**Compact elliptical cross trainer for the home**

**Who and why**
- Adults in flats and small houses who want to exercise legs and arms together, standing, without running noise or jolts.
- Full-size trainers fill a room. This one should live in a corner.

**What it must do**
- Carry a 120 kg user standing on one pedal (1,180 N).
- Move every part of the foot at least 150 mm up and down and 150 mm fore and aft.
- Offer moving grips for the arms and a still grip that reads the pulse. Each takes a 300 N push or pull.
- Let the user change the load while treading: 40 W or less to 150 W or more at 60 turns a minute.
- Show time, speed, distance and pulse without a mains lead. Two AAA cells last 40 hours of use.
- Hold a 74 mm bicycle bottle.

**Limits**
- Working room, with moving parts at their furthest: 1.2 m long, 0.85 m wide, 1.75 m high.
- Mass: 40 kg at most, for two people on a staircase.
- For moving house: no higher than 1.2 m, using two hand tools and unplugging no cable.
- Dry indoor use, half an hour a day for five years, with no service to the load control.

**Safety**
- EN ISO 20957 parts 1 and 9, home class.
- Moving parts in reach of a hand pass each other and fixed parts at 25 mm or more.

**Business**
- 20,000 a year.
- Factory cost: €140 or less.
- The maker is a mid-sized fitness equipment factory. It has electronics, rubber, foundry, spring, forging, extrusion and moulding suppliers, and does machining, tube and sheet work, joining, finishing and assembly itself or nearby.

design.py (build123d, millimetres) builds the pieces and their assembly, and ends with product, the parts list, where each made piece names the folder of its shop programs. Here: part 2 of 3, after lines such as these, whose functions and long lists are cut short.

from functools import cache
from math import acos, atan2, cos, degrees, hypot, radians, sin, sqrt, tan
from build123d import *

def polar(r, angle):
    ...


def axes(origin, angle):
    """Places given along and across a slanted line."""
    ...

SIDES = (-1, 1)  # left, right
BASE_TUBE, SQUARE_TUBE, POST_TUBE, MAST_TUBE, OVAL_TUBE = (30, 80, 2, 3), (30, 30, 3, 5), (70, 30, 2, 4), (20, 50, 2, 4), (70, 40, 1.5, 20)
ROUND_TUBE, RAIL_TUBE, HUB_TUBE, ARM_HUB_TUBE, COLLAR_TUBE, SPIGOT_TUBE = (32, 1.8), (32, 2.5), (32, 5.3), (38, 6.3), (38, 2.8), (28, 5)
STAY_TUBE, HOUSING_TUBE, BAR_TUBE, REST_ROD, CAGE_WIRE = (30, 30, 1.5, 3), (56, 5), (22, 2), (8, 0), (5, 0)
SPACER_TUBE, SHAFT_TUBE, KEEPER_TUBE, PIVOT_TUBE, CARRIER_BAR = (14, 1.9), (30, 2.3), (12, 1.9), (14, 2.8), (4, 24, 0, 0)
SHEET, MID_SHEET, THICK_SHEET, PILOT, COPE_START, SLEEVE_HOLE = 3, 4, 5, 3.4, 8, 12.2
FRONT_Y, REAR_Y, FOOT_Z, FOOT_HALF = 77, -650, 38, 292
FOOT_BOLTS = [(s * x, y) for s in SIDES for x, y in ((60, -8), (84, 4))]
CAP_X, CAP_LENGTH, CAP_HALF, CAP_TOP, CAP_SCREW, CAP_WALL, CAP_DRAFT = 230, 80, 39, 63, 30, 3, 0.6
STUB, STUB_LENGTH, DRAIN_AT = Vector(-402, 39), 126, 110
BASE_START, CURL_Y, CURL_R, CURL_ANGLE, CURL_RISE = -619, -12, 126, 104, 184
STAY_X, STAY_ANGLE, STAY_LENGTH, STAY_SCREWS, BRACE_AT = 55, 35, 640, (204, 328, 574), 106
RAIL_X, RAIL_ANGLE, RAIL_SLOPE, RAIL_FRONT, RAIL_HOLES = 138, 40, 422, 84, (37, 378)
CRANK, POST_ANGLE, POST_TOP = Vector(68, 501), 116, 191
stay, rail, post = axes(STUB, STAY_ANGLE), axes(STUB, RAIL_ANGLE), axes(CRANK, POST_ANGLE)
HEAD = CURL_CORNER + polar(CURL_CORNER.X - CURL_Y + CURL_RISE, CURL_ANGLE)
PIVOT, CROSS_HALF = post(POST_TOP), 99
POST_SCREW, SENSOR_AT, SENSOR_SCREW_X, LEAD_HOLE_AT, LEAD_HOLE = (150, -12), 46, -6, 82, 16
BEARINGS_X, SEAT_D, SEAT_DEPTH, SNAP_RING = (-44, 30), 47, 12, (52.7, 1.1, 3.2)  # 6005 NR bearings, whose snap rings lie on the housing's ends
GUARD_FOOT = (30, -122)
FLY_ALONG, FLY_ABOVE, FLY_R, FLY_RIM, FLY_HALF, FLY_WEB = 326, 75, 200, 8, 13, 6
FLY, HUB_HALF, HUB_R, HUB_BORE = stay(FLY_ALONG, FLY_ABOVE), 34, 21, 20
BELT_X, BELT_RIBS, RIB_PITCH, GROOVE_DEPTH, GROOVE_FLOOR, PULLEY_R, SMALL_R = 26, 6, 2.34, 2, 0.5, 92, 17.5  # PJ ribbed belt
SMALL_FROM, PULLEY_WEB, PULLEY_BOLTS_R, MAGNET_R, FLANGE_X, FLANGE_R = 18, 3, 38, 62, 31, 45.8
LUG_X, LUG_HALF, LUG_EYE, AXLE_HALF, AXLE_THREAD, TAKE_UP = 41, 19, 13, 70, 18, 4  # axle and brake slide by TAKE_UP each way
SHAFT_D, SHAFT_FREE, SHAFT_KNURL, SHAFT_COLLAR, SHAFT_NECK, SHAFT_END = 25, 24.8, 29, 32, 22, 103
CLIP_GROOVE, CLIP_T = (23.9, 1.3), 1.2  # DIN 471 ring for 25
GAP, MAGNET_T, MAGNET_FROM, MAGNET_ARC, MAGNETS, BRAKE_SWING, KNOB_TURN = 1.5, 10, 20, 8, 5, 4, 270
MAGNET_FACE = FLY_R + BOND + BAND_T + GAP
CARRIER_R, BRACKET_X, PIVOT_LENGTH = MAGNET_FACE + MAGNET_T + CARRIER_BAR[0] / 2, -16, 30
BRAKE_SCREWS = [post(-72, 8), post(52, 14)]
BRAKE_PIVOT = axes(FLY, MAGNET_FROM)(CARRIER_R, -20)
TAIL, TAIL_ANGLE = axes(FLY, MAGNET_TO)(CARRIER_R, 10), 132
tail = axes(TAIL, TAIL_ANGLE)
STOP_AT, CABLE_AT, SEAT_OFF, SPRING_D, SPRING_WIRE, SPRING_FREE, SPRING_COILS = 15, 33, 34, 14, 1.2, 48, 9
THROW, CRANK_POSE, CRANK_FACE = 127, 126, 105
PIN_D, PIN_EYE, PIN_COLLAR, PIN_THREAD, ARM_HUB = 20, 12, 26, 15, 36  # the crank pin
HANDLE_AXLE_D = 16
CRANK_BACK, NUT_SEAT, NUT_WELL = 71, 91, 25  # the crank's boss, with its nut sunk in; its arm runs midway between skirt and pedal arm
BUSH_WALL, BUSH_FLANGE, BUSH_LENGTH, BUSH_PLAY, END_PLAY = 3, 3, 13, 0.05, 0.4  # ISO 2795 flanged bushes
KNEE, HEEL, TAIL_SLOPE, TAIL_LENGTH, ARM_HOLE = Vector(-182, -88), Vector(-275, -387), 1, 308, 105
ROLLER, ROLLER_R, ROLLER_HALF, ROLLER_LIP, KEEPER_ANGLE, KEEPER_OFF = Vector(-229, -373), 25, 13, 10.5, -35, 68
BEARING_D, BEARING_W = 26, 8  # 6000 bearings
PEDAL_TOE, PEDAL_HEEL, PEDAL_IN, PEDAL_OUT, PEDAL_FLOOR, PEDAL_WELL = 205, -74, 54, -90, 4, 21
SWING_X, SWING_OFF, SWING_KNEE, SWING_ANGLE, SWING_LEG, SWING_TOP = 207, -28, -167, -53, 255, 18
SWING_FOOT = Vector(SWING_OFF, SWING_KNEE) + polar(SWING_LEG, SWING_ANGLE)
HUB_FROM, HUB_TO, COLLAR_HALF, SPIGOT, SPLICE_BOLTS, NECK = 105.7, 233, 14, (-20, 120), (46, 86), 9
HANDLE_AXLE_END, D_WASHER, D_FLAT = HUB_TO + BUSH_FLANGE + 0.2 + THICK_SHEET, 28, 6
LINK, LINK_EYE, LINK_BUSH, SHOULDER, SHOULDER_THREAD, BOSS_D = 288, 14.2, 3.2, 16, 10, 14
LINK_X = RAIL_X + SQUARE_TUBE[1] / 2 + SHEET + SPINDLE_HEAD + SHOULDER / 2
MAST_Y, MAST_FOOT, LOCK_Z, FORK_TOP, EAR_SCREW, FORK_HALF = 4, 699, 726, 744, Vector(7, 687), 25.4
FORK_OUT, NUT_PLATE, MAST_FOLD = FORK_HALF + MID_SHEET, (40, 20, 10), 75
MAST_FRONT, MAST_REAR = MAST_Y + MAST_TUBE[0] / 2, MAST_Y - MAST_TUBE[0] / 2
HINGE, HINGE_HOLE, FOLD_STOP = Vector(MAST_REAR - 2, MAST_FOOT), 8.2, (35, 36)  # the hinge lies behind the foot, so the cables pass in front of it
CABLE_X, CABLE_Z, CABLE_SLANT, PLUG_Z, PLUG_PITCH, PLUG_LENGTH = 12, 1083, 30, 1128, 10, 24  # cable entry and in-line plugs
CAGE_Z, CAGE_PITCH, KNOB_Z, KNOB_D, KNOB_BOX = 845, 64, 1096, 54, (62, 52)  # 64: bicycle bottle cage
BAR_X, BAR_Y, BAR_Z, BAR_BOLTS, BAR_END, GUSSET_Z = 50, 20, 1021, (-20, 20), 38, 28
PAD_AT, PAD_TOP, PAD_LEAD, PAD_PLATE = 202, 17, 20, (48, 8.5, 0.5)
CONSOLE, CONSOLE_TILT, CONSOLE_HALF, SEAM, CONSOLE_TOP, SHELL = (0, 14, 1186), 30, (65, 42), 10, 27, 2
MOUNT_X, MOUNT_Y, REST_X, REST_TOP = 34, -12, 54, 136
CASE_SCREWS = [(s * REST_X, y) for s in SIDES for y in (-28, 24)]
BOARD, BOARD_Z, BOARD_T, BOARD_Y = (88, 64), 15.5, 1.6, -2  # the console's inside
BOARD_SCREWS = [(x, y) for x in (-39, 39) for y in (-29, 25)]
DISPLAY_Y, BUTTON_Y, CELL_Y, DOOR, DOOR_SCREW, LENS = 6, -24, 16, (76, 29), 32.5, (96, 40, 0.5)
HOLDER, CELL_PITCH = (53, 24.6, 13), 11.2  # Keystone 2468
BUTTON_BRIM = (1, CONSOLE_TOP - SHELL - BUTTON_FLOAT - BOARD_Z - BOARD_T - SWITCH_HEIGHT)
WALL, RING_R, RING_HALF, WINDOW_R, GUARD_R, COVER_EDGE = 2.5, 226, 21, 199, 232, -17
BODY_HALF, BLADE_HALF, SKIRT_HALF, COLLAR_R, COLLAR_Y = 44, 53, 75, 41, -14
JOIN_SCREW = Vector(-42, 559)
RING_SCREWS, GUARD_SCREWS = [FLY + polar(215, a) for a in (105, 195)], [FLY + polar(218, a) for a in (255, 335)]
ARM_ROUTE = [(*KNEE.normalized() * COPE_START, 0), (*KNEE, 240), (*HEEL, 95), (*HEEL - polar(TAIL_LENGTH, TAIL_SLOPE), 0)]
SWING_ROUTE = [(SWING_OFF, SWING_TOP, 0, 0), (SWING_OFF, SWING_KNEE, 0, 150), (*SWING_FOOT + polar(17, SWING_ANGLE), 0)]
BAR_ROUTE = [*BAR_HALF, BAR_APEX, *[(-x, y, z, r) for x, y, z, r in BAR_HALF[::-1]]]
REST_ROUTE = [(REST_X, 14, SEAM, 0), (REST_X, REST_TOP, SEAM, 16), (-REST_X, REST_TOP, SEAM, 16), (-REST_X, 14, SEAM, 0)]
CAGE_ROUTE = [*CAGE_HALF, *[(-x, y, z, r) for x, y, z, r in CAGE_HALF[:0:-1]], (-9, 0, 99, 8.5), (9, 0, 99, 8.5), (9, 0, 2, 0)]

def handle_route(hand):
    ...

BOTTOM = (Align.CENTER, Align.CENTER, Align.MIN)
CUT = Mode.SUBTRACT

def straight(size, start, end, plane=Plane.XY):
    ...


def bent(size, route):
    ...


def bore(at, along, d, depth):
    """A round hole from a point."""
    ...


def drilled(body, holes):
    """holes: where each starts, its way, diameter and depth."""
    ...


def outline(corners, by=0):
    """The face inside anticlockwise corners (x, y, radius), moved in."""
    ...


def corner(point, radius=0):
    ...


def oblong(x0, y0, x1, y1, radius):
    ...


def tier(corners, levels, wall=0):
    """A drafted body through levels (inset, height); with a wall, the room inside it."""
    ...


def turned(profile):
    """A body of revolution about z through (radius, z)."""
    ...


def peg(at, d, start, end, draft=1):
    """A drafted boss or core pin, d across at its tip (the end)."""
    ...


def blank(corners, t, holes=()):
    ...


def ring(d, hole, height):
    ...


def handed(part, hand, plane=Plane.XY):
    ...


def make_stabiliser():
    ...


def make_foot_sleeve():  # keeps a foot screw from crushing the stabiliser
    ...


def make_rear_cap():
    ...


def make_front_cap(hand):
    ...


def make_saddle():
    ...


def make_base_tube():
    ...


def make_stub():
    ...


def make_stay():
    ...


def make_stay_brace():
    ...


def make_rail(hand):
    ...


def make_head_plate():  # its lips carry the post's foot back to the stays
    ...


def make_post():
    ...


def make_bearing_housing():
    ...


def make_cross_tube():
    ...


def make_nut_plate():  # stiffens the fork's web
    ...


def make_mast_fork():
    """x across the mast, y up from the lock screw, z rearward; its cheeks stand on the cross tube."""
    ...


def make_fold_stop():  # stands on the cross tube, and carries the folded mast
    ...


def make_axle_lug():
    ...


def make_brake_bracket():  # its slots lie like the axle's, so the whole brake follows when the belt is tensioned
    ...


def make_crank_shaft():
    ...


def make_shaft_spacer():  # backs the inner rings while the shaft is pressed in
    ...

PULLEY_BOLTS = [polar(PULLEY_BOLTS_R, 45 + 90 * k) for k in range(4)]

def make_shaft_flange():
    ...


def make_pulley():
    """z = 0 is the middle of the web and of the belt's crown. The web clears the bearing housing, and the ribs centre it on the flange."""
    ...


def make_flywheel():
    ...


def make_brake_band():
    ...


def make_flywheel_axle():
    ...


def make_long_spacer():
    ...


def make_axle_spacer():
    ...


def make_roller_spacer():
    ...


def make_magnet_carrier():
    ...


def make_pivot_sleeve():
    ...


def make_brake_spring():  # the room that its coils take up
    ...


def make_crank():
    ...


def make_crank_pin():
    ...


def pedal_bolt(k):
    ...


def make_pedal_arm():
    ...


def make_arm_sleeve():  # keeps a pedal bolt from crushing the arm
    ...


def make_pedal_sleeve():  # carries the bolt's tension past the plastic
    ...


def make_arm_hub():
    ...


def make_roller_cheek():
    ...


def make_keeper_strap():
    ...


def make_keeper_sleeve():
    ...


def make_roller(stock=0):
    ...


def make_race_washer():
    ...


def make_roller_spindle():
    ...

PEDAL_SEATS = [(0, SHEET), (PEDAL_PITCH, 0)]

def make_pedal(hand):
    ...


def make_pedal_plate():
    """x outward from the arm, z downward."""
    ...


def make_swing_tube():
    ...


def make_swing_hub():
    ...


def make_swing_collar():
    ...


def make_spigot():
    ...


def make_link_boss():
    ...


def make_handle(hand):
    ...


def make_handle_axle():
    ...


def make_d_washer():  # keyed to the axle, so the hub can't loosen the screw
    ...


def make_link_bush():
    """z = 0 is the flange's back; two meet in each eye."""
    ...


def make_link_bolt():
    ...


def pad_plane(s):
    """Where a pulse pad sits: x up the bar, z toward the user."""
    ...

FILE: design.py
def bar_holes():
    holes = [((s * BAR_X, BAR_Y - 11, BAR_Z + z), (0, 1, 0), 8.5, 22) for s in SIDES for z in BAR_BOLTS]
    holes += [((s * (BAR_X - 11), BAR_Y, BAR_Z), (s, 0, 0), 6, 6) for s in SIDES]
    for pad in map(pad_plane, (-1, 1)):
        holes += [(pad.from_local_coords((x, 0, 11)), -pad.z_dir, d, depth) for x, d, depth in ((0, 9, 6), (0, 4.5, 22), (-PAD_LEAD, 6, 6))]
    return holes


def make_fixed_bar():
    return drilled(bent(BAR_TUBE, BAR_ROUTE), bar_holes())


def make_bar_plug():  # its two posts keep the screws from crushing the bar
    """x up the bar from its end, z along the screws."""
    r, posts = BAR_TUBE[0] / 2 - BAR_TUBE[1] - 0.22, [(BAR_END + z, 0) for z in BAR_BOLTS]
    with BuildPart() as plug:
        add([peg(at, 12.4, 0, way * r, 0.6) for at in posts for way in SIDES])
        add(Pos(0, 0, -1) * blank(oblong(-1, -4, posts[1][0], 4, 0), 2))
        add(straight((2 * r, 0), -1, 2 * BAR_END, Plane.YZ), mode=Mode.INTERSECT)
        add([straight((BAR_TUBE[0], 0), -3, 1, Plane.YZ) & tier(oblong(-2.4, -12, 0, 12, 0), [(0, 0), (0.15, way * 12)]) for way in SIDES])
        add([peg(at, 8.5, way * r, 0, 0.6) for at in posts for way in SIDES], mode=CUT)
    return plug.part


def half_oval(grow=0):
    with BuildSketch() as shape:
        Ellipse(PAD_PLATE[0] + grow, PAD_PLATE[1] + grow)
        split(bisect_by=Plane.YZ.offset(6 - grow))
        fillet(shape.vertices().group_by(Axis.X)[0], 1)
    return shape.face()


def pad_form():
    with BuildPart() as form:
        for z, a, b in ((5, 60, 14), (PAD_TOP, 53, 12)):
            with BuildSketch(Plane.XY.offset(z)):
                Ellipse(a, b)
        loft()
        for turn in (0, 180):
            extrude(Pos(0, 0, PAD_TOP) * Rot(0, 0, turn) * half_oval(0.2), -PAD_PLATE[2], mode=CUT)
        for s in SIDES:
            bore((s * PAD_LEAD, 0, PAD_TOP), (0, 0, -1), 4, 2.5)
    return form.part


def make_pulse_pad():
    with BuildPart() as pad:
        add(pad_form())
        for z, a, b in ((4, 58, 12.2), (PAD_TOP - 2.5, 52, 10.4)):
            with BuildSketch(Plane.XY.offset(z)):
                Ellipse(a, b)
        loft(mode=CUT)
        bore((-70, 0, 0), (1, 0, 0), BAR_TUBE[0], 140)
        with BuildSketch(Plane.XZ) as relief:  # blunts the wall where it runs out on the bar
            Polygon((32, 4), (62, 4), (62, 10.8), (53.6, 10.8), align=None)
            mirror(relief.sketch_local, Plane.YZ)
        extrude(amount=20, both=True, mode=CUT)
        inside = BAR_TUBE[0] / 2 - BAR_TUBE[1]  # the boss stands on the bar's far wall
        add(peg((0, 0), 8, PAD_TOP - 2, -inside, 0.6) & (Solid.make_cylinder(inside, 20, Plane.YZ.offset(-10)) + Solid.make_cylinder(6, PAD_TOP)))
        add(peg((0, 0), PILOT - 0.3, -inside, PAD_TOP - 2.5, 0.5), mode=CUT)
    return pad.part


def make_pulse_plate():
    return extrude(half_oval(), PAD_PLATE[2])


def make_cage_wire():
    return bent(CAGE_WIRE, CAGE_ROUTE)


def make_cage_plate():
    return blank(oblong(-14, -42, 14, 42, 3), 2, [(0, s * CAGE_PITCH / 2, 5.5) for s in SIDES])


KNOB_PLAN, KNOB_BACK = oblong(-KNOB_BOX[0] / 2, -KNOB_BOX[1] / 2, KNOB_BOX[0] / 2, KNOB_BOX[1] / 2, 4), 15


def knob_shell_form():
    return tier(KNOB_PLAN, [(0, 0.3), (0.3, KNOB_BACK - 1), (1.3, KNOB_BACK)])


def make_knob_shell():
    """z forward from the middle of the mast."""
    w, h = MAST_TUBE[1] / 2, MAST_TUBE[0] / 2
    with BuildPart() as shell:
        add(knob_shell_form())
        add(tier(KNOB_PLAN, [(0, 0.3), (0.3, KNOB_BACK)], WALL), mode=CUT)
        add(tier(oblong(-w - 0.5, -40, w + 0.5, 40, 0), [(0, 0), (0.2, h + 0.3)]), mode=CUT)
        add(peg((0, 0), 10, KNOB_BACK - 1, MAST_TUBE[2] - h, 0.6))  # stands on the mast's rear wall
        add(peg((0, 0), 5.5, MAST_TUBE[2] - h, KNOB_BACK, 0.6), mode=CUT)
    return shell.part


# ---- Console: y up its slope, z out of its face
CONSOLE_PLAN = [(-CONSOLE_HALF[0], -CONSOLE_HALF[1], 14), (CONSOLE_HALF[0], -CONSOLE_HALF[1], 14), (*CONSOLE_HALF, 14), (38, CONSOLE_HALF[1], 6), (32, 35, 4),
                (-32, 35, 4), (-38, CONSOLE_HALF[1], 6), (-CONSOLE_HALF[0], CONSOLE_HALF[1], 14)]
TRAY_LEVELS, LID_LEVELS = [(0, 0), (0.3, SEAM - 2), (2.3, SEAM)], [(0, SEAM), (0.4, CONSOLE_TOP - 3), (3, CONSOLE_TOP)]
LID_STEPS = [(-0.6, SEAM), (-0.5, SEAM + 7), (-0.2, SEAM + 7.3), (-0.1, SEAM + 10), (0.3, SEAM + 10.4), *LID_LEVELS[1:]]  # two steps round the lid's skirt


def tray_body(wall=0):
    return Pos(0, 0, SEAM) * tier(CONSOLE_PLAN, TRAY_LEVELS, wall).mirror(Plane.XY)


def rest_seats():
    for s in SIDES:
        bore((s * REST_X, 12, SEAM), (0, 1, 0), REST_ROD[0], 40)


def tray_form():
    with BuildPart() as form:
        add(tray_body())
        with BuildSketch(), Locations((0, CELL_Y)):
            RectangleRounded(DOOR[0] + 0.4, DOOR[1] + 0.4, 3.2)
        extrude(amount=SHELL, mode=CUT)
        with BuildSketch(), Locations((0, CELL_Y)):
            RectangleRounded(HOLDER[0] + 2, HOLDER[1] + 1.4, 1)
        extrude(amount=2 * SHELL, mode=CUT)
        bore((0, MOUNT_Y, 0), (0, 0, 1), 16, SHELL)
        with BuildSketch(), Locations((52, 0)), GridLocations(0, 4.5, 1, 5):  # sound slots
            SlotOverall(12, 2)
        extrude(amount=SHELL, mode=CUT)
        for s in SIDES:
            add([peg((s * MOUNT_X, MOUNT_Y), 5.88, 0, 8, 0.55), peg((s * DOOR_SCREW, CELL_Y), 2.2, 0, 9, 0.55)], mode=CUT)
        for at in CASE_SCREWS:
            add([peg(at, 6, 0, 3), peg(at, 3.2, 0, SEAM)], mode=CUT)
    return form.part


def make_console_tray():
    with BuildPart() as room:
        add(tray_body(SHELL))
        add(tier(oblong(-40.5, CELL_Y - DOOR[1] / 2 - 2.5, 40.5, 36, 0), [(0, 1), (0.1, 2 * SHELL)]), mode=CUT)
        for s in SIDES:
            add([peg((s * MOUNT_X, MOUNT_Y), 11, 1, 8), peg((s * DOOR_SCREW, CELL_Y), 6, 1, 9)], mode=CUT)
        for at in CASE_SCREWS:
            add([peg(at, 9.5, 1, 5), peg(at, 7, 1, SEAM + 1)], mode=CUT)
    with BuildPart() as tray:
        add(tray_form())
        add(room.part, mode=CUT)
        rest_seats()
    return tray.part


def lid_form():
    with BuildPart() as form:
        add(tier(CONSOLE_PLAN, LID_STEPS))
        with BuildSketch(Plane.XY.offset(CONSOLE_TOP)), Locations((0, DISPLAY_Y)):
            SlotOverall(LENS[0] + 0.4, LENS[1] + 0.4)
        extrude(amount=-LENS[2], mode=CUT)
        with BuildSketch(Plane.XY.offset(CONSOLE_TOP)):
            with Locations((0, DISPLAY_Y)):
                RectangleRounded(50, 22, 1)
            with Locations((0, BUTTON_Y)):
                SlotOverall(22.6, 10.6)
        extrude(amount=-SHELL, mode=CUT)
    return form.part


def make_console_lid():
    with BuildPart() as lid:
        add(lid_form())
        add(tier(CONSOLE_PLAN, LID_LEVELS, SHELL), mode=CUT)
        for places, tip in ((CASE_SCREWS, SEAM), (BOARD_SCREWS, BOARD_Z + BOARD_T)):
            add([peg(at, 6.5, CONSOLE_TOP - 1, tip) for at in places])
            add([peg(at, 2.2, tip, CONSOLE_TOP - 0.7 * SHELL, 0.5) for at in places], mode=CUT)
        rest_seats()
    return lid.part


def make_cell_door():
    with BuildPart() as door:
        add(tier(oblong(-DOOR[0] / 2, -DOOR[1] / 2, DOOR[0] / 2, DOOR[1] / 2, 3), [(0, 0), (0.05, SHELL)]))
        add([Pos(0, s * CELL_PITCH / 2) * tier(oblong(-15, -0.6, 15, 0.6, 0), [(0, SHELL), (0.05, SHELL + 1.8)]) for s in SIDES])
        with GridLocations(2 * DOOR_SCREW, 0, 2, 1):
            Hole(1.6)
    return door.part


def make_lens():
    with BuildPart() as lens:
        with BuildSketch():
            SlotOverall(*LENS[:2])
        extrude(amount=LENS[2])
    return lens.part

def button_form():
    """z = 0 is the top of the switch."""
    with BuildPart() as form:
        with BuildSketch(Plane.XY.offset(BUTTON_BRIM[0])):
            SlotOverall(26, 14)
        extrude(amount=BUTTON_BRIM[1] - BUTTON_BRIM[0])
        add(Pos(0, 0, BUTTON_BRIM[1]) * tier(oblong(-11, -5, 11, 5, 4.9), [(0, 0), (0.1, 3.3), (0.8, 4)]))
    return form.part


def make_button():
    inside = BUTTON_BRIM[1] + 2.5
    with BuildPart() as button:
        add(button_form())
        add(tier(oblong(-9.5, -3.5, 9.5, 3.5, 3.4), [(0, BUTTON_BRIM[0]), (0.1, inside)]), mode=CUT)
        add(peg((0, 0), 2.6, inside, 0))
    return button.part


def make_board():
    return blank(oblong(-BOARD[0] / 2, BOARD_Y - BOARD[1] / 2, BOARD[0] / 2, BOARD_Y + BOARD[1] / 2, 0), BOARD_T, [(x, y, 3.2) for x, y in BOARD_SCREWS])


REST_HOLES = [((x, y, SEAM - REST_ROD[0] / 2), (0, 0, 1), 3.2, REST_ROD[0]) for x, y in CASE_SCREWS[1::2]]


def make_tablet_rest():
    return drilled(bent(REST_ROD, REST_ROUTE), REST_HOLES)


# ---- Covers: the right-hand one is drawn, z outward from the seam
BODY_PLAN = [corner(stay(126, -40)), corner(stay(668, -40)), (174, 440, 40), (172, 552, 70), (74, 642, 60), (28, 754, 12), (-17, 741, 22), (-30, 702, 30),
             (-30, 650, 10), (-142, 500, 500), (-261, 282, 400)]
BLADE_PLAN = [(-128, 306, 9), (152, 502, 20), (146, 546, 30), (44, 640, 14), (12, 572, 80), (-80, 424, 300)]
STEP_PLAN = [(-138, 480, 0), (-90, 480, 0), (-90, 526, 0), (-130, 523, 4)]

COVER_TIERS = [(BODY_PLAN, [(0, 0), (0.7, BODY_HALF - 9), (3, BODY_HALF - 3), (9, BODY_HALF)]), (BLADE_PLAN, [(0, BODY_HALF - 5), (8, BLADE_HALF)]), (STEP_PLAN, [(0, 0), (0.5, 22), (3, 25)])]


def on_stay(*corners):
    return [corner(stay(along, across), radius) for along, across, radius in corners]


# The cover's lower edge clears the rail, the axle lug and the stay as it is slid on; the skirt hides it.
HEM_PLAN = on_stay((0, -200, 0), (800, -200, 0), (800, COVER_EDGE, 0), (645, COVER_EDGE, 0), (645, 17, 0), (480, 17, 0), (440, 52, 0), (356, 50, 0), (356, 94, 6), (296, 94, 6), (280, 78, 0), (278, 43, 0), (0, 18, 0))
WINDOW_EDGES = [(BODY_PLAN, 7), (HEM_PLAN, 10)]
SKIRT_TIERS = [(on_stay((182, -40, 0), (650, -40, 0), (650, 26, 10), (380, 26, 8), (362, 101, 12), (276, 101, 12), (250, 46, 8), (182, 40, 10)), [(0, BODY_HALF), (0.6, SKIRT_HALF - 5), (5, SKIRT_HALF)]),
               (on_stay((392, 5, 0), (586, 5, 0), (580, 42, 8), (398, 42, 8)), [(0, BODY_HALF), (0.5, 61), (4, 65)]),
               (on_stay((340, 0, 0), (645, 0, 0), (640, 57, 12), (340, 57, 0)), [(0, BODY_HALF), (0.3, 50), (9, 58)])]


def wheel_guard(radius, wall=0):
    edge = 6 - wall * 0.6
    r, top = radius - wall, RING_HALF - wall
    return Pos(FLY) * turned([(0, -wall), (r, -wall), (r - 0.4, top - edge), (r - 0.4 - edge, top), (0, top)])


def collar(wall=0):
    r = COLLAR_R - 1.3 * wall
    ribs = [] if wall else [p for z in range(612, 676, 11) for p in ((r, z - 2.5), (r - 1.5, z), (r, z + 2.5))]
    return Pos(COLLAR_Y, 0) * Rot(-90, 0, 0) * turned([(0, 590), (r, 590), *ribs, (r, 692 - wall / 2), (r - 12, 706 - wall), (0, 706 - wall)])


def cover_screws():
    """Screws into the frame: where, and the face of the frame."""
    return [(EAR_SCREW, FORK_OUT), (post(*POST_SCREW), POST_TUBE[1] / 2)]


def wells(hand):
    return cover_screws() + ([(JOIN_SCREW, 0)] if hand < 0 else [(at, 0) for at in RING_SCREWS])


def sink(at, floor):
    """A well for a tapping screw's head."""
    add(peg(at, 9, SKIRT_HALF + 1, floor + WALL, 0.6), mode=CUT)
    bore((at.X, at.Y, floor), (0, 0, 1), 4.5, WALL)


@cache
def cover_form(hand):
    vent = axes(CRANK + (-22, 10), 223)
    with BuildPart() as form:
        add([wheel_guard(RING_R), collar(), *[tier(*t) for t in COVER_TIERS]])
        add(peg(CRANK, 38, BLADE_HALF + 1, BLADE_HALF - 0.8, 30), mode=CUT)
        split(bisect_by=Plane.XY)
        add(tier(HEM_PLAN, [(0, -1), (-0.7, BLADE_HALF)]), mode=CUT)
        with BuildSketch(Plane.XY.offset(RING_HALF - WALL)):
            with Locations(FLY):
                Circle(WINDOW_R)
            add([outline(plan, -by) for plan, by in WINDOW_EDGES], mode=CUT)
        extrude(amount=WALL, mode=CUT)
        with BuildSketch(Plane.XY.offset(BLADE_HALF - WALL)):
            with Locations(*[vent(u, v) for v in range(-14, 15, 7) for u in range(7 + v % 2 * 3, 146, 7) if abs(v) <= 17 * sin(radians(u * 180 / 150))]):
                Circle(2)
            with Locations(CRANK):
                Circle(SHAFT_D / 2 + 3)
        extrude(amount=WALL + 2, mode=CUT)
        add(peg(PIVOT, HUB_TUBE[0] + 2, BODY_HALF + 1, 31), mode=CUT)
        for well in wells(hand):
            sink(*well)
        if hand > 0:
            add(peg(JOIN_SCREW, 5, BODY_HALF + 1, 14, 0.6), mode=CUT)
            bore(JOIN_SCREW, (0, 0, 1), PILOT, 14)
    return form.part


def window_lip():
    """Reaches from the window's front edge to 4 from the web, and keeps fingers from the belt."""
    low, top = FLY_WEB / 2 + 4, RING_HALF - 1
    with BuildPart() as lip:
        add([tier(plan, [(0.4 - by, low), (0.2 - by, top)]) for plan, by in WINDOW_EDGES])
        add([tier(plan, [(2 - by, low - 1), (2.2 - by, top + 1)]) for plan, by in WINDOW_EDGES], mode=CUT)
        add(peg(FLY, 2 * (FLY_R - FLY_RIM - TAKE_UP - 3), top, low), mode=Mode.INTERSECT)
    return lip.part


@cache
def cover_shell(hand):
    with BuildPart() as room:
        add([wheel_guard(RING_R, WALL), collar(WALL), *[tier(*t, WALL) for t in COVER_TIERS]])
        add([peg(at, 13.5, SKIRT_HALF, floor, 0.6) for at, floor in wells(hand)], mode=CUT)
        add([peg(at, 9, SKIRT_HALF, 0, 0.6) for at in (RING_SCREWS if hand < 0 else [JOIN_SCREW])], mode=CUT)
    with BuildPart() as cover:
        add(cover_form(hand))
        add(room.part, mode=CUT)
        add(window_lip())
        add(tier(oblong(-32, 703, MAST_FRONT + 1, 780, 0), [(0, -1), (0.4, MAST_TUBE[1] / 2 + 0.6)]), mode=CUT)
        add(peg(FLY + polar(RING_R - 1, 158), 16, -1, 6, 30), mode=CUT)
        if hand < 0:
            add([peg(at, PILOT - 0.2, 0, RING_HALF - WALL, 0.5) for at in RING_SCREWS], mode=CUT)
    return cover.part


def make_cover(hand):
    return handed(cover_shell(hand), hand)


SKIRT_WELLS = [(stay(along), STAY_X + STAY_TUBE[1] / 2) for along in STAY_SCREWS]


def skirt_form():
    with BuildPart() as form:
        add([tier(*t) for t in SKIRT_TIERS])
        split(bisect_by=Plane(stay(0, COVER_EDGE), z_dir=polar(1, STAY_ANGLE + 90) + (0, 0, -0.012)))
        for well in SKIRT_WELLS:
            sink(*well)
    return form.part


def make_skirt(hand):
    with BuildPart() as room:
        add([tier(*t, WALL) for t in SKIRT_TIERS])
        add(tier(on_stay((170, -30, 0), (192, -30, 0), (192, 16, 0), (170, 16, 0)), [(0, BODY_HALF - 1), (0.4, SKIRT_HALF - 4)]))
        add([peg(at, 13.5, SKIRT_HALF, floor, 0.6) for at, floor in SKIRT_WELLS], mode=CUT)
    with BuildPart() as skirt:
        add(skirt_form())
        add(room.part, mode=CUT)
    return handed(skirt.part, hand)


GUARD_FOOT_PLAN = oblong(GUARD_FOOT[1] - 16, STUB.Y + BASE_TUBE[0] / 2, GUARD_FOOT[1] + 16, 80, 3)


def guard_form(hand):
    x, y = GUARD_FOOT
    floor, edge = GUARD_FOOT_PLAN[0][1], COVER_EDGE - 0.5
    with BuildPart() as form:
        add([wheel_guard(GUARD_R), tier(GUARD_FOOT_PLAN, [(0, 0), (0.2, RING_HALF - 1)])])
        add(tier(oblong(y - 10, floor + 0.1, y + 10, floor + 3.3, 0), [(0, RING_HALF - 2), (0.2, x + 7)]))
        add(tier(on_stay((140, edge - 3, 0), (512, edge - 3, 0), (512, edge + 1, 0), (140, edge + 1, 0)), [(0, RING_HALF - 1), (0.2, 39)]))
        split(bisect_by=Plane(stay(0, edge), z_dir=polar(-1, STAY_ANGLE + 90) + (0, 0, -0.012)))
        with BuildSketch(Plane.XZ.offset(-floor - 4)):
            Polygon((y - 2.2, x - 2.3), (y + 2.2, x - 2.3), (y + 2.4, x + 8), (y - 2.4, x + 8))
        extrude(amount=5, mode=CUT)
        for at in GUARD_SCREWS if hand < 0 else ():
            sink(at, 0)
    return form.part


def guard_shell(hand):
    with BuildPart() as room:
        add([wheel_guard(GUARD_R, WALL), tier(GUARD_FOOT_PLAN, [(0, 0), (0.2, RING_HALF - 1)], WALL)])
        add([peg(at, 13.5 if hand < 0 else 9, SKIRT_HALF, 0, 0.6) for at in GUARD_SCREWS], mode=CUT)
    with BuildPart() as guard:
        add(guard_form(hand))
        add(room.part, mode=CUT)
        if hand > 0:
            add([peg(at, PILOT - 0.2, 0, RING_HALF - WALL, 0.5) for at in GUARD_SCREWS], mode=CUT)
    return guard.part


def make_guard(hand):
    return handed(guard_shell(hand), hand)


# ---- Bought parts
def hexagon(across, start, end, mode=Mode.ADD):
    add(Solid.extrude(Face(Wire.make_polygon([polar(across / sqrt(3), 60 * k) + (0, 0, start) for k in range(6)])), (0, 0, end - start)), mode=mode)


@cache
def screw(kind, d, length):
    """kind: button (ISO 7380), pan (ISO 7045), tapping, flange (DIN 6921) or carriage (ISO 8678)."""
    r = d / 2
    tip = [(r, 0.8 * d - length), (0.1 * d, -length)] if kind == "tapping" else [(r, 0.6 - length), (r - 0.6, -length)]
    wide, high = {"button": (1.75, 0.55), "pan": (1.9, 0.74), "tapping": (1.9, 0.83), "carriage": (2.25, 0.5), "flange": (2.2, 0.25)}[kind]
    rim = high * d * (0.15 if kind in ("button", "carriage") else 0.55)
    with BuildPart() as part:
        add(turned([(0, high * d), (wide * r * 0.4, high * d), (wide * r * 0.8, (rim + high * d) * 0.55), (wide * r, rim), (wide * r, 0), (r, 0), *tip, (0, -length)]))
        if kind == "flange":
            hexagon(13, 0, d)
        elif kind == "button":
            hexagon(0.6 * d, 0.2 * d, d, CUT)
        elif kind == "carriage":
            Box(d, d, 3, align=(Align.CENTER, Align.CENTER, Align.MAX))
        else:
            with Locations((0, 0, high * d)):
                Box(d, 0.2 * d, high * d, mode=CUT)
                Box(0.2 * d, d, high * d, mode=CUT)
    return part.part


@cache
def nut(d, height, top=0, dome=False):
    across = {5: 8, 6: 10, 8: 13, 10: 16}[d]
    r = across / 2 - 0.4
    with BuildPart() as part:
        hexagon(across, 0, height)
        if dome:
            add(turned([(0, height), (r, height), (r, top - r), (r * 0.85, top - r / 2), (r / 2, top - r * 0.15), (0, top)]))
        elif top:
            add(turned([(0, height), (r, height), (r * 0.85, top), (0, top)]))
        bore((0, 0, 0), (0, 0, 1), d, 9.6 if dome else 20)
    return part.part


def bearing(d, outside, width):
    """Inner and outer ring."""
    middle = d + 0.32 * (outside - d)
    return ring(middle, d, width), ring(outside, middle + 0.1, width)


def flange_nut():
    with BuildPart() as part:
        add(turned([(0, 0), (10.9, 0), (10.9, 1.5), (7, 3.5), (0, 3.5)]))
        hexagon(15, 0, 10)
        Hole(5)
    return part.part


def flanged_bush(d):
    """z = 0 is the flange's back."""
    hole, seat, rim = (d + BUSH_PLAY) / 2, d / 2 + BUSH_WALL + 0.02, d / 2 + 6
    return turned([(hole, BUSH_FLANGE), (hole, -BUSH_LENGTH), (seat - 0.4, -BUSH_LENGTH), (seat, 0.4 - BUSH_LENGTH), (seat, 0), (rim, 0), (rim, BUSH_FLANGE)])


def crank_cap():  # its gripping ribs are drawn as a plain, tight shank
    r = NUT_WELL / 2 + 0.04
    return turned([(0, 1.2), (r + 0.8, 1.2), (r + 1.5, 0), (r, 0), (r, -7), (r - 1.3, -7), (r - 1.3, 0), (0, 0)])


def curved_washer(radius, t):
    """z = 0 is the tube's crown; the tube lies along x."""
    with BuildPart() as washer:
        add(Pos(0, 0, -2) * ring(16, 8.4, 2 + t))
        bore((-10, 0, -radius), (1, 0, 0), 2 * radius, 20)
    return washer.part


def round_plug():  # its gripping ribs are drawn as a plain, tight shank
    r = ROUND_TUBE[0] / 2
    inner = r - ROUND_TUBE[1] + 0.04
    return turned([(0, 2), (r - 1, 2), (r, 1), (r, 0), (inner, 0), (inner, -9.5), (inner - 3, -9.5), (inner - 3, 0), (0, 0)])


def grommet(hole, wall):
    r = hole / 2
    return turned([(r * 0.6, 1.5), (r + 2, 1.5), (r + 2, 0), (r, 0), (r, -wall), (r + 1, -wall), (r, -wall - 2), (r * 0.6, -wall - 2)])


def square_plug():  # its gripping ribs are drawn as a plain, tight shank
    w, _, wall, r = SQUARE_TUBE
    with BuildPart() as plug:
        add([straight((w, w, 0, r), 0, 2), straight((w - 2 * wall + 0.08, w - 2 * wall + 0.08, 1.5, r - wall + 0.04), -12, 0)])
    return plug.part


def belt():  # its ribs, which run in the small pulley's grooves, are left off
    """It lies on the rib tips of the small pulley and on the crown of the large one."""
    span = CRANK - FLY
    lean = degrees(acos((SMALL_R - PULLEY_R) / span.length))
    with BuildPart() as band:
        with BuildSketch():
            for grow, mode in ((2, Mode.ADD), (0, CUT)):
                a, b = [[centre + span.normalized().rotate(Axis.Z, turn) * (r + grow) for turn in (lean, middle, -lean)] for centre, r, middle in ((FLY, SMALL_R, 180), (CRANK, PULLEY_R, 0))]
                add(Face(Wire([Edge.make_three_point_arc(*a), Edge.make_line(a[2], b[2]), Edge.make_three_point_arc(*b[::-1]), Edge.make_line(b[0], a[0])])), mode=mode)
        extrude(amount=BELT_RIBS * RIB_PITCH / 2, both=True)
    return band.part


def shoulder_screw():
    with BuildPart() as part:
        add(turned([(0, -11), (3, -11), (3, 0), (4, 0), (4, PIVOT_LENGTH), (6.5, PIVOT_LENGTH), (6.5, PIVOT_LENGTH + 5.5), (0, PIVOT_LENGTH + 5.5)]))
        hexagon(4, PIVOT_LENGTH + 2.5, PIVOT_LENGTH + 6, CUT)
    return part.part


def retaining_ring():
    """3 wide at its back, tapering to the gap."""
    with BuildPart() as clip:
        add(Pos(-0.7, 0) * straight((CLIP_GROOVE[0] + 4.6, 0), 0, CLIP_T))
        Cylinder(CLIP_GROOVE[0] / 2, 4, mode=CUT)
        Box(20, 3, 4, align=(Align.MIN, Align.CENTER, Align.CENTER), mode=CUT)
    return clip.part


def eye_bolt():
    with BuildPart() as bolt:
        add([Pos(0, 0, -3) * ring(18, 10.5, 6), Solid.make_cylinder(3, 27, Plane.YZ.offset(7))])
    return bolt.part


def brake_magnet():  # magnetised through its thickness; neighbours face opposite ways
    with BuildPart() as magnet:
        with BuildSketch(Plane.XZ), Locations((MAGNET_FACE + MAGNET_T / 2, 0)):
            Rectangle(MAGNET_T, CARRIER_BAR[1])
        revolve(revolution_arc=MAGNET_ARC - 0.3)
    return magnet.part


def reed_sensor():
    """z out of the post's rear face, x toward the pulley; the origin is at its screw."""
    with BuildPart() as sensor:
        add([blank(oblong(-6, -6, 8, 6, 1), 2, [(0, 0, 4.5)]), blank(oblong(6, -6, 23, 6, 1), 12)])
    return sensor.part


def tension_control():
    """Housing and knob; z rearward from the middle of the mast."""
    with BuildPart() as housing:
        add([blank(KNOB_PLAN, 24), peg((0, 0), KNOB_D - 1, 24, 30, 4), peg((0, 0), 10, 30, 42, 0)])
        Box(MAST_TUBE[1] + 0.4, 60, MAST_TUBE[0], mode=CUT)
        bore((0, 0, 10), (0, 0, 1), 5, 12)
        bore((CABLE_X, CABLE_Z - KNOB_Z - 2, MAST_TUBE[0] / 2 - 2), Vector(0, 1, 0).rotate(Axis.X, CABLE_SLANT), 5, 16)  # the cable leaves it on a slant
    r = KNOB_D / 2
    return housing.part, turned([(0, 42), (5.05, 42), (5.05, 30.2), (r - 0.5, 30.2), (r, 47), (r - 2, 49.5), (0, 50)])


def cell_holder():
    """z = 0 is the board's underside."""
    with BuildPart() as holder:
        Box(*HOLDER, align=(Align.CENTER, Align.CENTER, Align.MAX))
        with Locations((0, 0, -HOLDER[2])), GridLocations(0, CELL_PITCH, 1, 2):
            Box(44.3, 10.6, HOLDER[2] - 1.2, align=BOTTOM, mode=CUT)  # for AAA cells, IEC 60086 R03
    return holder.part


def in_line_plug():  # its two halves, mated
    return blank(oblong(-4, -3, 4, 3, 0.5), PLUG_LENGTH)


def display():
    with BuildPart() as module:
        add([Pos(0, 0, 4) * blank(oblong(-28, -14, 28, 14, 0), 3.5), blank(oblong(-6.3, 10.5, 6.3, 13, 0), 4)])
    return module.part


# ---- Places
def side(x, at, angle=0):
    return Plane.YZ.location * Pos(at.X, at.Y, x) * Rot(0, 0, angle)


def outward(s, x):
    """x from the middle on side s, with z pointing outward."""
    return Pos(0, 0, s * x) * Rot(90 - 90 * s, 0, 0)


def inward(s, x):
    return outward(-s, -x)


def facing(at, way, x_dir=None):
    return Plane(at, x_dir=x_dir, z_dir=way).location


def heading(way):
    return degrees(atan2(way.Y, way.X))


def linkage(crank_angle):
    """Where the pedal arm, the swing arm and the link stand."""
    pin, track = CRANK + polar(THROW, crank_angle), RAIL_TUBE[0] / 2 + ROLLER_R
    offset = pin - rail(0, track)
    roller = rail(offset.dot(polar(1, RAIL_ANGLE)) - sqrt(ROLLER.length**2 - offset.dot(polar(1, RAIL_ANGLE + 90)) ** 2), track)
    reach, leg = roller - PIVOT, SWING_FOOT.length
    swing = heading(reach) + degrees(acos((reach.length**2 + leg**2 - LINK**2) / (2 * reach.length * leg)))
    foot = PIVOT + polar(leg, swing)
    return side(0, pin, heading(roller - pin) - heading(ROLLER)), side(0, PIVOT, swing - heading(SWING_FOOT)), side(0, roller, heading(foot - roller))


if __name__ == "__main__":
    # Spring washers and wave washers are drawn pressed flat
    M8_WASHER, SPRING_WASHER, WIDE_WASHER, LINK_WASHER = ring(16, 8.4, 1.6), ring(14.8, 8.2, 2), ring(24, 8.4, 2), ring(30, 10.5, 2.5)
    M8_LOCK_NUT, M10_LOCK_NUT, M5_LOCK_NUT, M6_LOCK_NUT, CAP_NUT = nut(8, 6.8, 9.2), nut(10, 8.4, 11.4), nut(5, 4.7, 6.2), nut(6, 5.2, 7), nut(8, 6.4, 16, True)
    COVER_SCREW, SMALL_SCREW = screw("tapping", 4.2, 13), screw("tapping", 2.9, 9.5)
    big_inner, big_outer = bearing(SHAFT_D, SEAT_D, SEAT_DEPTH)
    big_outer += Pos(0, 0, SEAT_DEPTH - SNAP_RING[2]) * ring(SNAP_RING[0], SEAT_D - 1, SNAP_RING[1])
    RIVET_NUT = turned([(2.5, 1), (5, 1), (5, 0), (3.5, 0), (3.5, -10), (2.5, -10)])
    small_inner, small_outer = bearing(10, BEARING_D, BEARING_W)
    knob_housing, knob = tension_control()
    bush, cheek, link_bush, link_bolt = flanged_bush(HANDLE_AXLE_D), make_roller_cheek(), make_link_bush(), make_link_bolt()

    feet = [Pos(0, FRONT_Y, FOOT_Z) * Rot(0, 0, 180), Pos(0, REAR_Y, FOOT_Z)]
    foot_top, foot_bottom = OVAL_TUBE[1] / 2 + SHEET, -OVAL_TUBE[1] / 2

    caps = [facing((s * CAP_X, y, 0), (s, 0, 0), (0, s, 0)) * Rot(CAP_DRAFT, 0, 0) for y in (FRONT_Y, REAR_Y) for s in SIDES]
    shaft, wheel, on_post = side(0, CRANK, CRANK_POSE), side(0, FLY, STAY_ANGLE), side(0, CRANK, POST_ANGLE)
    cranks = {s: side(0, CRANK, CRANK_POSE + 90 + 90 * s) for s in SIDES}
    on_pulley = on_post * Rot(0, 0, heading(Vector(SENSOR_AT, POST_TUBE[0] / 2 + 6)))  # its magnet faces the reed switch
    arms, swings, links = [dict(zip(SIDES, places)) for places in zip(linkage(CRANK_POSE), linkage(CRANK_POSE + 180))]
    rollers = {s: arms[s] * Pos(ROLLER) * Rot(0, 0, KEEPER_ANGLE) for s in SIDES}
    pedals = {s: arms[s] * Pos(pedal_bolt(0)) * Rot(0, 0, TAIL_SLOPE) * Pos(0, SQUARE_TUBE[0] / 2, s * RAIL_X) * Rot(-90, 0, 0) for s in SIDES}
    uprights = {s: swings[s] * Pos(SWING_OFF, 0, s * SWING_X) * Rot(-90, 0, 0) for s in SIDES}
    eyes = [(s, links[s] * Pos(along, 0, s * LINK_X)) for s in SIDES for along in (0, LINK)]
    arm_in, arm_out = RAIL_X - SQUARE_TUBE[1] / 2, RAIL_X + SQUARE_TUBE[1] / 2
    pin_end = RAIL_X + ARM_HUB / 2 + BUSH_FLANGE + END_PLAY

    lug_out, folded = LUG_X + SHEET, side(0, HINGE, MAST_FOLD)
    stop_at = (PIVOT - HINGE).dot(polar(1, MAST_FOLD + 90)) + HUB_TUBE[0] / 2
    races = [shaft * outward(s, abs(x) - SEAT_DEPTH) for s, x in zip(SIDES, BEARINGS_X)]
    stop = side(0, tail(STOP_AT), TAIL_ANGLE) * Rot(90, 0, 0)
    adjuster = stop * Pos(CABLE_AT - STOP_AT, 0, SEAT_OFF)
    sensor = on_post * facing((SENSOR_AT, POST_TUBE[0] / 2, SENSOR_SCREW_X), (0, 1, 0), (0, 0, 1))
    console = Pos(CONSOLE) * Rot(CONSOLE_TILT, 0, 0)
    pads = [pad_plane(s).location for s in SIDES]
    board_top, flip = BOARD_Z + BOARD_T, Rot(180, 0, 0)

    def rearward(x, y, z):
        return facing((x, y, z), (0, -1, 0), (1, 0, 0))

    def forward(x, y, z):
        return facing((x, y, z), (0, 1, 0), (1, 0, 0))

    def tube_end(route):
        return facing(route[-1][:3], Vector(route[-1][:3]) - Vector(route[-2][:3]))

    def copies(part, places):
        return [place * part for place in places]

    assembly = Compound(children=[
        side(0, Vector()) * make_base_tube(),  # Base tube-1
        *copies(make_saddle(), [foot * Pos(0, 0, foot_top) * Rot(0, 180, 0) for foot in feet]),  # Saddle
        *copies(make_stub(), [side(0, STUB, 225) * outward(s, BASE_TUBE[1] / 2) for s in SIDES]),  # Stub
        *copies(make_stay(), [side(0, STUB, STAY_ANGLE) * outward(s, STAY_X) for s in SIDES]),  # Stay
        side(0, stay(BRACE_AT), STAY_ANGLE) * make_stay_brace(),  # Stay brace-1
        side(-RAIL_X, STUB) * make_rail(-1),  # Left rail-1
        side(RAIL_X, STUB) * make_rail(1),  # Right rail-1
        side(0, HEAD, CURL_ANGLE - 90) * Rot(-90, 0, 0) * make_head_plate(),  # Head plate-1
        on_post * make_post(),  # Post-1
        on_post * make_bearing_housing(),  # Bearing housing-1
        side(0, PIVOT) * make_cross_tube(),  # Cross tube-1
        rearward(0, MAST_FRONT + MID_SHEET, LOCK_Z) * make_mast_fork(),  # Mast fork-1
        forward(0, MAST_FRONT + MID_SHEET + NUT_PLATE[2] / 2, LOCK_Z) * make_nut_plate(),  # Nut plate-1
        folded * facing((MAST_REAR - HINGE.X, stop_at, 0), (0, 1, 0), (0, 0, 1)) * make_fold_stop(),  # Fold stop-1
        *copies(make_axle_lug(), [side(0, stay(FLY_ALONG, STAY_TUBE[0] / 2), STAY_ANGLE + 90) * outward(s, LUG_X) for s in SIDES]),  # Axle lug
        side(BRACKET_X - SHEET, Vector()) * make_brake_bracket(),  # Brake bracket-1
        *copies(round_plug(), [*[side(0, STUB) * outward(s, BASE_TUBE[1] / 2 + STUB_LENGTH) for s in SIDES],
                                         *[swings[s] * Pos(0, 0, s * SWING_X) * tube_end(route) for s in SIDES for route in (SWING_ROUTE, handle_route(s))]]),  # Round plug
        *copies(bush, [side(0, PIVOT) * outward(s, CROSS_HALF) for s in SIDES]),  # Bush
        *copies(make_stabiliser(), feet),  # Stabiliser
        *copies(make_foot_sleeve(), [foot * Pos(x, y, foot_bottom + OVAL_TUBE[2]) for foot in feet for x, y in FOOT_BOLTS]),  # Foot sleeve
        caps[0] * make_front_cap(-1),  # Left front cap-1
        caps[1] * make_front_cap(1),  # Right front cap-1
        *copies(make_rear_cap(), caps[2:]),  # Rear cap
        *copies(COVER_SCREW, [cap * facing((0, 15, CAP_SCREW), (0, -1, 0)) for cap in caps]),  # Cap screw
        *copies(M8_WASHER, [foot * Pos(x, y, foot_top) for foot in feet for x, y in FOOT_BOLTS]),  # Foot washer
        *copies(screw("button", 8, 55), [foot * Pos(x, y, foot_top + 1.6) for foot in feet for x, y in FOOT_BOLTS]),  # Foot screw
        *copies(M8_LOCK_NUT, [foot * Pos(x, y, foot_bottom) * flip for foot in feet for x, y in FOOT_BOLTS]),  # Foot nut
        *copies(big_outer, races),  # Crank bearing outer
        *copies(big_inner, races),  # Crank bearing inner
        shaft * make_shaft_spacer(),  # Shaft spacer-1
        shaft * make_crank_shaft(),  # Crank shaft-1
        on_pulley * Pos(0, 0, FLANGE_X) * make_shaft_flange(),  # Shaft flange-1
        shaft * Pos(0, 0, BEARINGS_X[0] - CLIP_T) * retaining_ring(),  # Retaining ring-1
        on_pulley * Pos(0, 0, BELT_X) * make_pulley(),  # Pulley-1
        on_pulley * Pos(MAGNET_R, 0, BELT_X - 6) * straight((10, 0), 0, 3),  # Sensor magnet-1
        *copies(screw("pan", 5, 12), [on_pulley * Pos(at) * Pos(0, 0, BELT_X - PULLEY_WEB / 2) * flip for at in PULLEY_BOLTS]),  # Pulley screw
        sensor * reed_sensor(),  # Reed sensor-1
        sensor * Pos(0, 0, 2) * COVER_SCREW,  # Sensor screw-1
        side(BELT_X, Vector()) * belt(),  # Belt-1
        wheel * Rot(0, 0, 10) * make_flywheel(),  # Flywheel-1
        wheel * make_brake_band(),  # Brake band-1
        *copies(small_outer, [wheel * outward(s, HUB_HALF - BEARING_W) for s in SIDES]),  # Flywheel bearing outer
        *copies(small_inner, [wheel * outward(s, HUB_HALF - BEARING_W) for s in SIDES]),  # Flywheel bearing inner
        wheel * Pos(0, 0, BEARING_W - HUB_HALF) * make_long_spacer(),  # Long spacer-1
        *copies(make_axle_spacer(), [wheel * outward(s, x) for x in (HUB_HALF, lug_out) for s in SIDES]),  # Axle spacer
        wheel * make_flywheel_axle(),  # Flywheel axle-1
        *copies(M10_LOCK_NUT, [wheel * outward(s, LUG_X + LUG_EYE + 3) for s in SIDES]),  # Axle nut
        *copies(eye_bolt(), [wheel * Pos(0, 0, s * (LUG_X + LUG_EYE)) * Rot(0, 0, 180) for s in SIDES]),  # Eye bolt
        *copies(M6_LOCK_NUT, [wheel * facing((-LUG_HALF - 2 * SHEET, 0, s * (LUG_X + LUG_EYE)), (-1, 0, 0), (0, 1, 0)) for s in SIDES]),  # Eye bolt nut
        side(0, Vector()) * make_magnet_carrier(),  # Magnet carrier-1
        side(0, BRAKE_PIVOT) * make_pivot_sleeve(),  # Pivot sleeve-1
        *copies(brake_magnet(), [side(0, FLY, MAGNET_FROM + k * MAGNET_ARC + 0.15) for k in range(MAGNETS)]),  # Brake magnet
        side(BRACKET_X, BRAKE_PIVOT) * shoulder_screw(),  # Brake pivot-1
        side(BRACKET_X - SHEET, BRAKE_PIVOT) * flip * M6_LOCK_NUT,  # Brake pivot nut-1
        stop * Pos(0, 0, -CARRIER_BAR[0] / 2) * flip * screw("pan", 5, 50),  # Stop screw-1
        *copies(M5_LOCK_NUT, [stop * Pos(0, 0, z) for z in (CARRIER_BAR[0] / 2, SEAT_OFF + SHEET)]),  # Stop nut
        stop * Pos(0, 0, CARRIER_BAR[0] / 2) * make_brake_spring(),  # Brake spring-1
        adjuster * Pos(0, 0, SHEET + 10) * turned([(2.6, 8), (4, 8), (4, 0), (3, 0), (3, -22), (1.25, -22), (1.25, 2), (2.6, 2)]),  # Cable adjuster-1
        *copies(nut(6, 3), [adjuster * Pos(0, 0, z) for z in (SHEET, -3)]),  # Adjuster nut
        stop * Pos(CABLE_AT - STOP_AT, 0, -CARRIER_BAR[0] / 2) * flip * ring(7, 1.8, 9),  # Cable nipple-1
        *copies(ring(10, 5.3, 1), [side(BRACKET_X - SHEET, at) * flip for at in BRAKE_SCREWS]),  # Brake washer
        *copies(screw("pan", 5, 12), [side(BRACKET_X - SHEET - 1, at) * flip for at in BRAKE_SCREWS]),  # Brake screw
        side(0, Vector()) * make_guard(-1),  # Left guard-1
        side(0, Vector()) * make_guard(1),  # Right guard-1
        side(0, Vector()) * make_cover(-1),  # Left cover-1
        side(0, Vector()) * make_cover(1),  # Right cover-1
        side(0, Vector()) * make_skirt(-1),  # Left skirt-1
        side(0, Vector()) * make_skirt(1),  # Right skirt-1
        *copies(COVER_SCREW, [*[side(0, at) * outward(-1, WALL) for at in GUARD_SCREWS], *[Pos(s * GUARD_FOOT[0], GUARD_FOOT[1], GUARD_FOOT_PLAN[0][1] + 3.2) for s in SIDES]]),  # Guard screw
        *copies(COVER_SCREW, [side(0, at) * outward(s, floor + WALL) for s in SIDES for at, floor in wells(s)[1:]]),  # Cover screw
        *copies(screw("pan", 4, 8), [side(0, EAR_SCREW) * outward(s, FORK_OUT + WALL) for s in SIDES]),  # Ear screw
        *copies(COVER_SCREW, [side(0, at) * outward(s, floor + WALL) for s in SIDES for at, floor in SKIRT_WELLS]),  # Skirt screw
        *copies(make_crank(), [cranks[s] * outward(s, CRANK_FACE - PIN_EYE / 2) for s in SIDES]),  # Crank
        *copies(make_crank_pin(), [arms[s] * outward(s, CRANK_FACE) for s in SIDES]),  # Crank pin
        *copies(flange_nut(), [cranks[s] * outward(s, NUT_SEAT) for s in SIDES]),  # Crank nut
        *copies(crank_cap(), [cranks[s] * outward(s, CRANK_FACE) for s in SIDES]),  # Crank cap
        *copies(make_pedal_arm(), [arms[s] * Pos(0, 0, s * RAIL_X) for s in SIDES]),  # Pedal arm
        *copies(make_arm_hub(), [arms[s] * Pos(0, 0, s * RAIL_X) for s in SIDES]),  # Arm hub
        *copies(flanged_bush(PIN_D), [arms[s] * Pos(0, 0, s * RAIL_X) * outward(t, ARM_HUB / 2) for s in SIDES for t in SIDES]),  # Pin bush
        *copies(LINK_WASHER, [arms[s] * outward(s, pin_end) for s in SIDES]),  # Pin washer
        *copies(M10_LOCK_NUT, [arms[s] * outward(s, pin_end + 2.5) for s in SIDES]),  # Pin nut
        *copies(cheek, [arms[s] * Pos(ROLLER) * Pos(0, 0, s * x - SHEET / 2) for s in SIDES for x in (arm_in - SHEET / 2, arm_out + SHEET / 2)]),  # Roller cheek
        *copies(make_keeper_strap(), [rollers[s] * inward(s, arm_in - SHEET) for s in SIDES]),  # Keeper strap
        *copies(make_roller(), [rollers[s] * outward(s, RAIL_X) for s in SIDES]),  # Roller
        *copies(small_outer, [rollers[s] * Pos(0, 0, s * RAIL_X) * outward(t, ROLLER_HALF - BEARING_W) for s in SIDES for t in SIDES]),  # Roller bearing outer
        *copies(small_inner, [rollers[s] * Pos(0, 0, s * RAIL_X) * outward(t, ROLLER_HALF - BEARING_W) for s in SIDES for t in SIDES]),  # Roller bearing inner
        *copies(make_roller_spacer(), [rollers[s] * outward(s, RAIL_X - ROLLER_HALF + BEARING_W) for s in SIDES]),  # Roller spacer
        *copies(make_race_washer(), [rollers[s] * Pos(0, 0, s * RAIL_X) * outward(t, ROLLER_HALF) for s in SIDES for t in SIDES]),  # Race washer
        *copies(make_roller_spindle(), [rollers[s] * outward(s, arm_out + SHEET) for s in SIDES]),  # Roller spindle
        *copies(M10_LOCK_NUT, [rollers[s] * inward(s, arm_in - 2 * SHEET) for s in SIDES]),  # Spindle nut
        *copies(make_keeper_sleeve(), [rollers[s] * Pos(KEEPER_OFF, 0) * outward(s, arm_in - SHEET) for s in SIDES]),  # Keeper sleeve
        *copies(WIDE_WASHER, [rollers[s] * Pos(KEEPER_OFF, 0) * outward(s, arm_out + SHEET) for s in SIDES]),  # Keeper washer
        *copies(screw("button", 8, 55), [rollers[s] * Pos(KEEPER_OFF, 0) * outward(s, arm_out + SHEET + 2) for s in SIDES]),  # Keeper screw
        *copies(M8_LOCK_NUT, [rollers[s] * Pos(KEEPER_OFF, 0) * inward(s, arm_in - 2 * SHEET) for s in SIDES]),  # Keeper nut
        *copies(square_plug(), [arms[s] * Pos(ARM_ROUTE[-1][:2]) * facing((0, 0, s * RAIL_X), polar(-1, TAIL_SLOPE), (0, 0, 1)) for s in SIDES]),  # Square plug
        *copies(make_pedal_plate(), [pedals[s] * facing((0, 0, SHEET), (0, 0, -1), (0, -s, 0)) for s in SIDES]),  # Pedal plate
        pedals[-1] * make_pedal(-1),  # Left pedal-1
        pedals[1] * make_pedal(1),  # Right pedal-1
        *copies(make_pedal_sleeve(), [pedals[s] * Pos(x, 0, z) for s in SIDES for x, z in PEDAL_SEATS]),  # Pedal sleeve
        *copies(screw("flange", 8, 50), [pedals[s] * Pos(x, 0, z + PEDAL_FLOOR) for s in SIDES for x, z in PEDAL_SEATS]),  # Pedal bolt
        *copies(make_arm_sleeve(), [pedals[s] * Pos(x, 0, -SQUARE_TUBE[0]) for s in SIDES for x, _ in PEDAL_SEATS]),  # Arm sleeve
        *copies(M8_WASHER, [pedals[s] * Pos(x, 0, -SQUARE_TUBE[0]) * flip for s in SIDES for x, _ in PEDAL_SEATS]),  # Pedal washer
        *copies(M8_LOCK_NUT, [pedals[s] * Pos(x, 0, -SQUARE_TUBE[0] - 1.6) * flip for s in SIDES for x, _ in PEDAL_SEATS]),  # Pedal nut
        side(0, PIVOT) * make_handle_axle(),  # Handle axle-1
        *copies(ring(30, 17, 0.5), [side(0, PIVOT) * outward(s, CROSS_HALF + BUSH_FLANGE + 0.1) for s in SIDES]),  # Wave washer
        *copies(make_d_washer(), [side(0, PIVOT) * outward(s, HANDLE_AXLE_END - THICK_SHEET) for s in SIDES]),  # D washer
        *copies(WIDE_WASHER, [side(0, PIVOT) * outward(s, HANDLE_AXLE_END) for s in SIDES]),  # Axle washer
        *copies(SPRING_WASHER, [side(0, PIVOT) * outward(s, HANDLE_AXLE_END + 2) for s in SIDES]),  # Spring washer
        *copies(screw("button", 8, 16), [side(0, PIVOT) * outward(s, HANDLE_AXLE_END + 4) for s in SIDES]),  # Axle screw

        *copies(make_swing_hub(), [swings[s] * outward(s, SWING_X) for s in SIDES]),  # Swing hub
        *copies(bush, [swings[s] * place for s in SIDES for place in (inward(s, HUB_FROM), outward(s, HUB_TO))]),  # Bush
        *copies(make_swing_collar(), uprights.values()),  # Swing collar
        *copies(make_swing_tube(), [swings[s] * Pos(0, 0, s * SWING_X) for s in SIDES]),  # Swing tube
        *copies(make_spigot(), uprights.values()),  # Spigot

        *copies(make_link_boss(), [swings[s] * Pos(SWING_FOOT) * outward(s, LINK_X + SHOULDER / 2) for s in SIDES]),  # Link boss
        swings[-1] * Pos(0, 0, -SWING_X) * make_handle(-1),  # Left handle-1
        swings[1] * Pos(0, 0, SWING_X) * make_handle(1),  # Right handle-1
        *copies(screw("carriage", 8, 45), [uprights[s] * facing((-16, 0, z), (-1, 0, 0), (0, 0, 1)) for s in SIDES for z in SPLICE_BOLTS]),  # Carriage bolt
        *copies(curved_washer(16, 3), [uprights[s] * facing((16, 0, z), (1, 0, 0), (0, 0, 1)) for s in SIDES for z in SPLICE_BOLTS]),  # Handle washer

        *copies(SPRING_WASHER, [uprights[s] * facing((19, 0, z), (1, 0, 0), (0, 0, 1)) for s in SIDES for z in SPLICE_BOLTS]),  # Spring washer
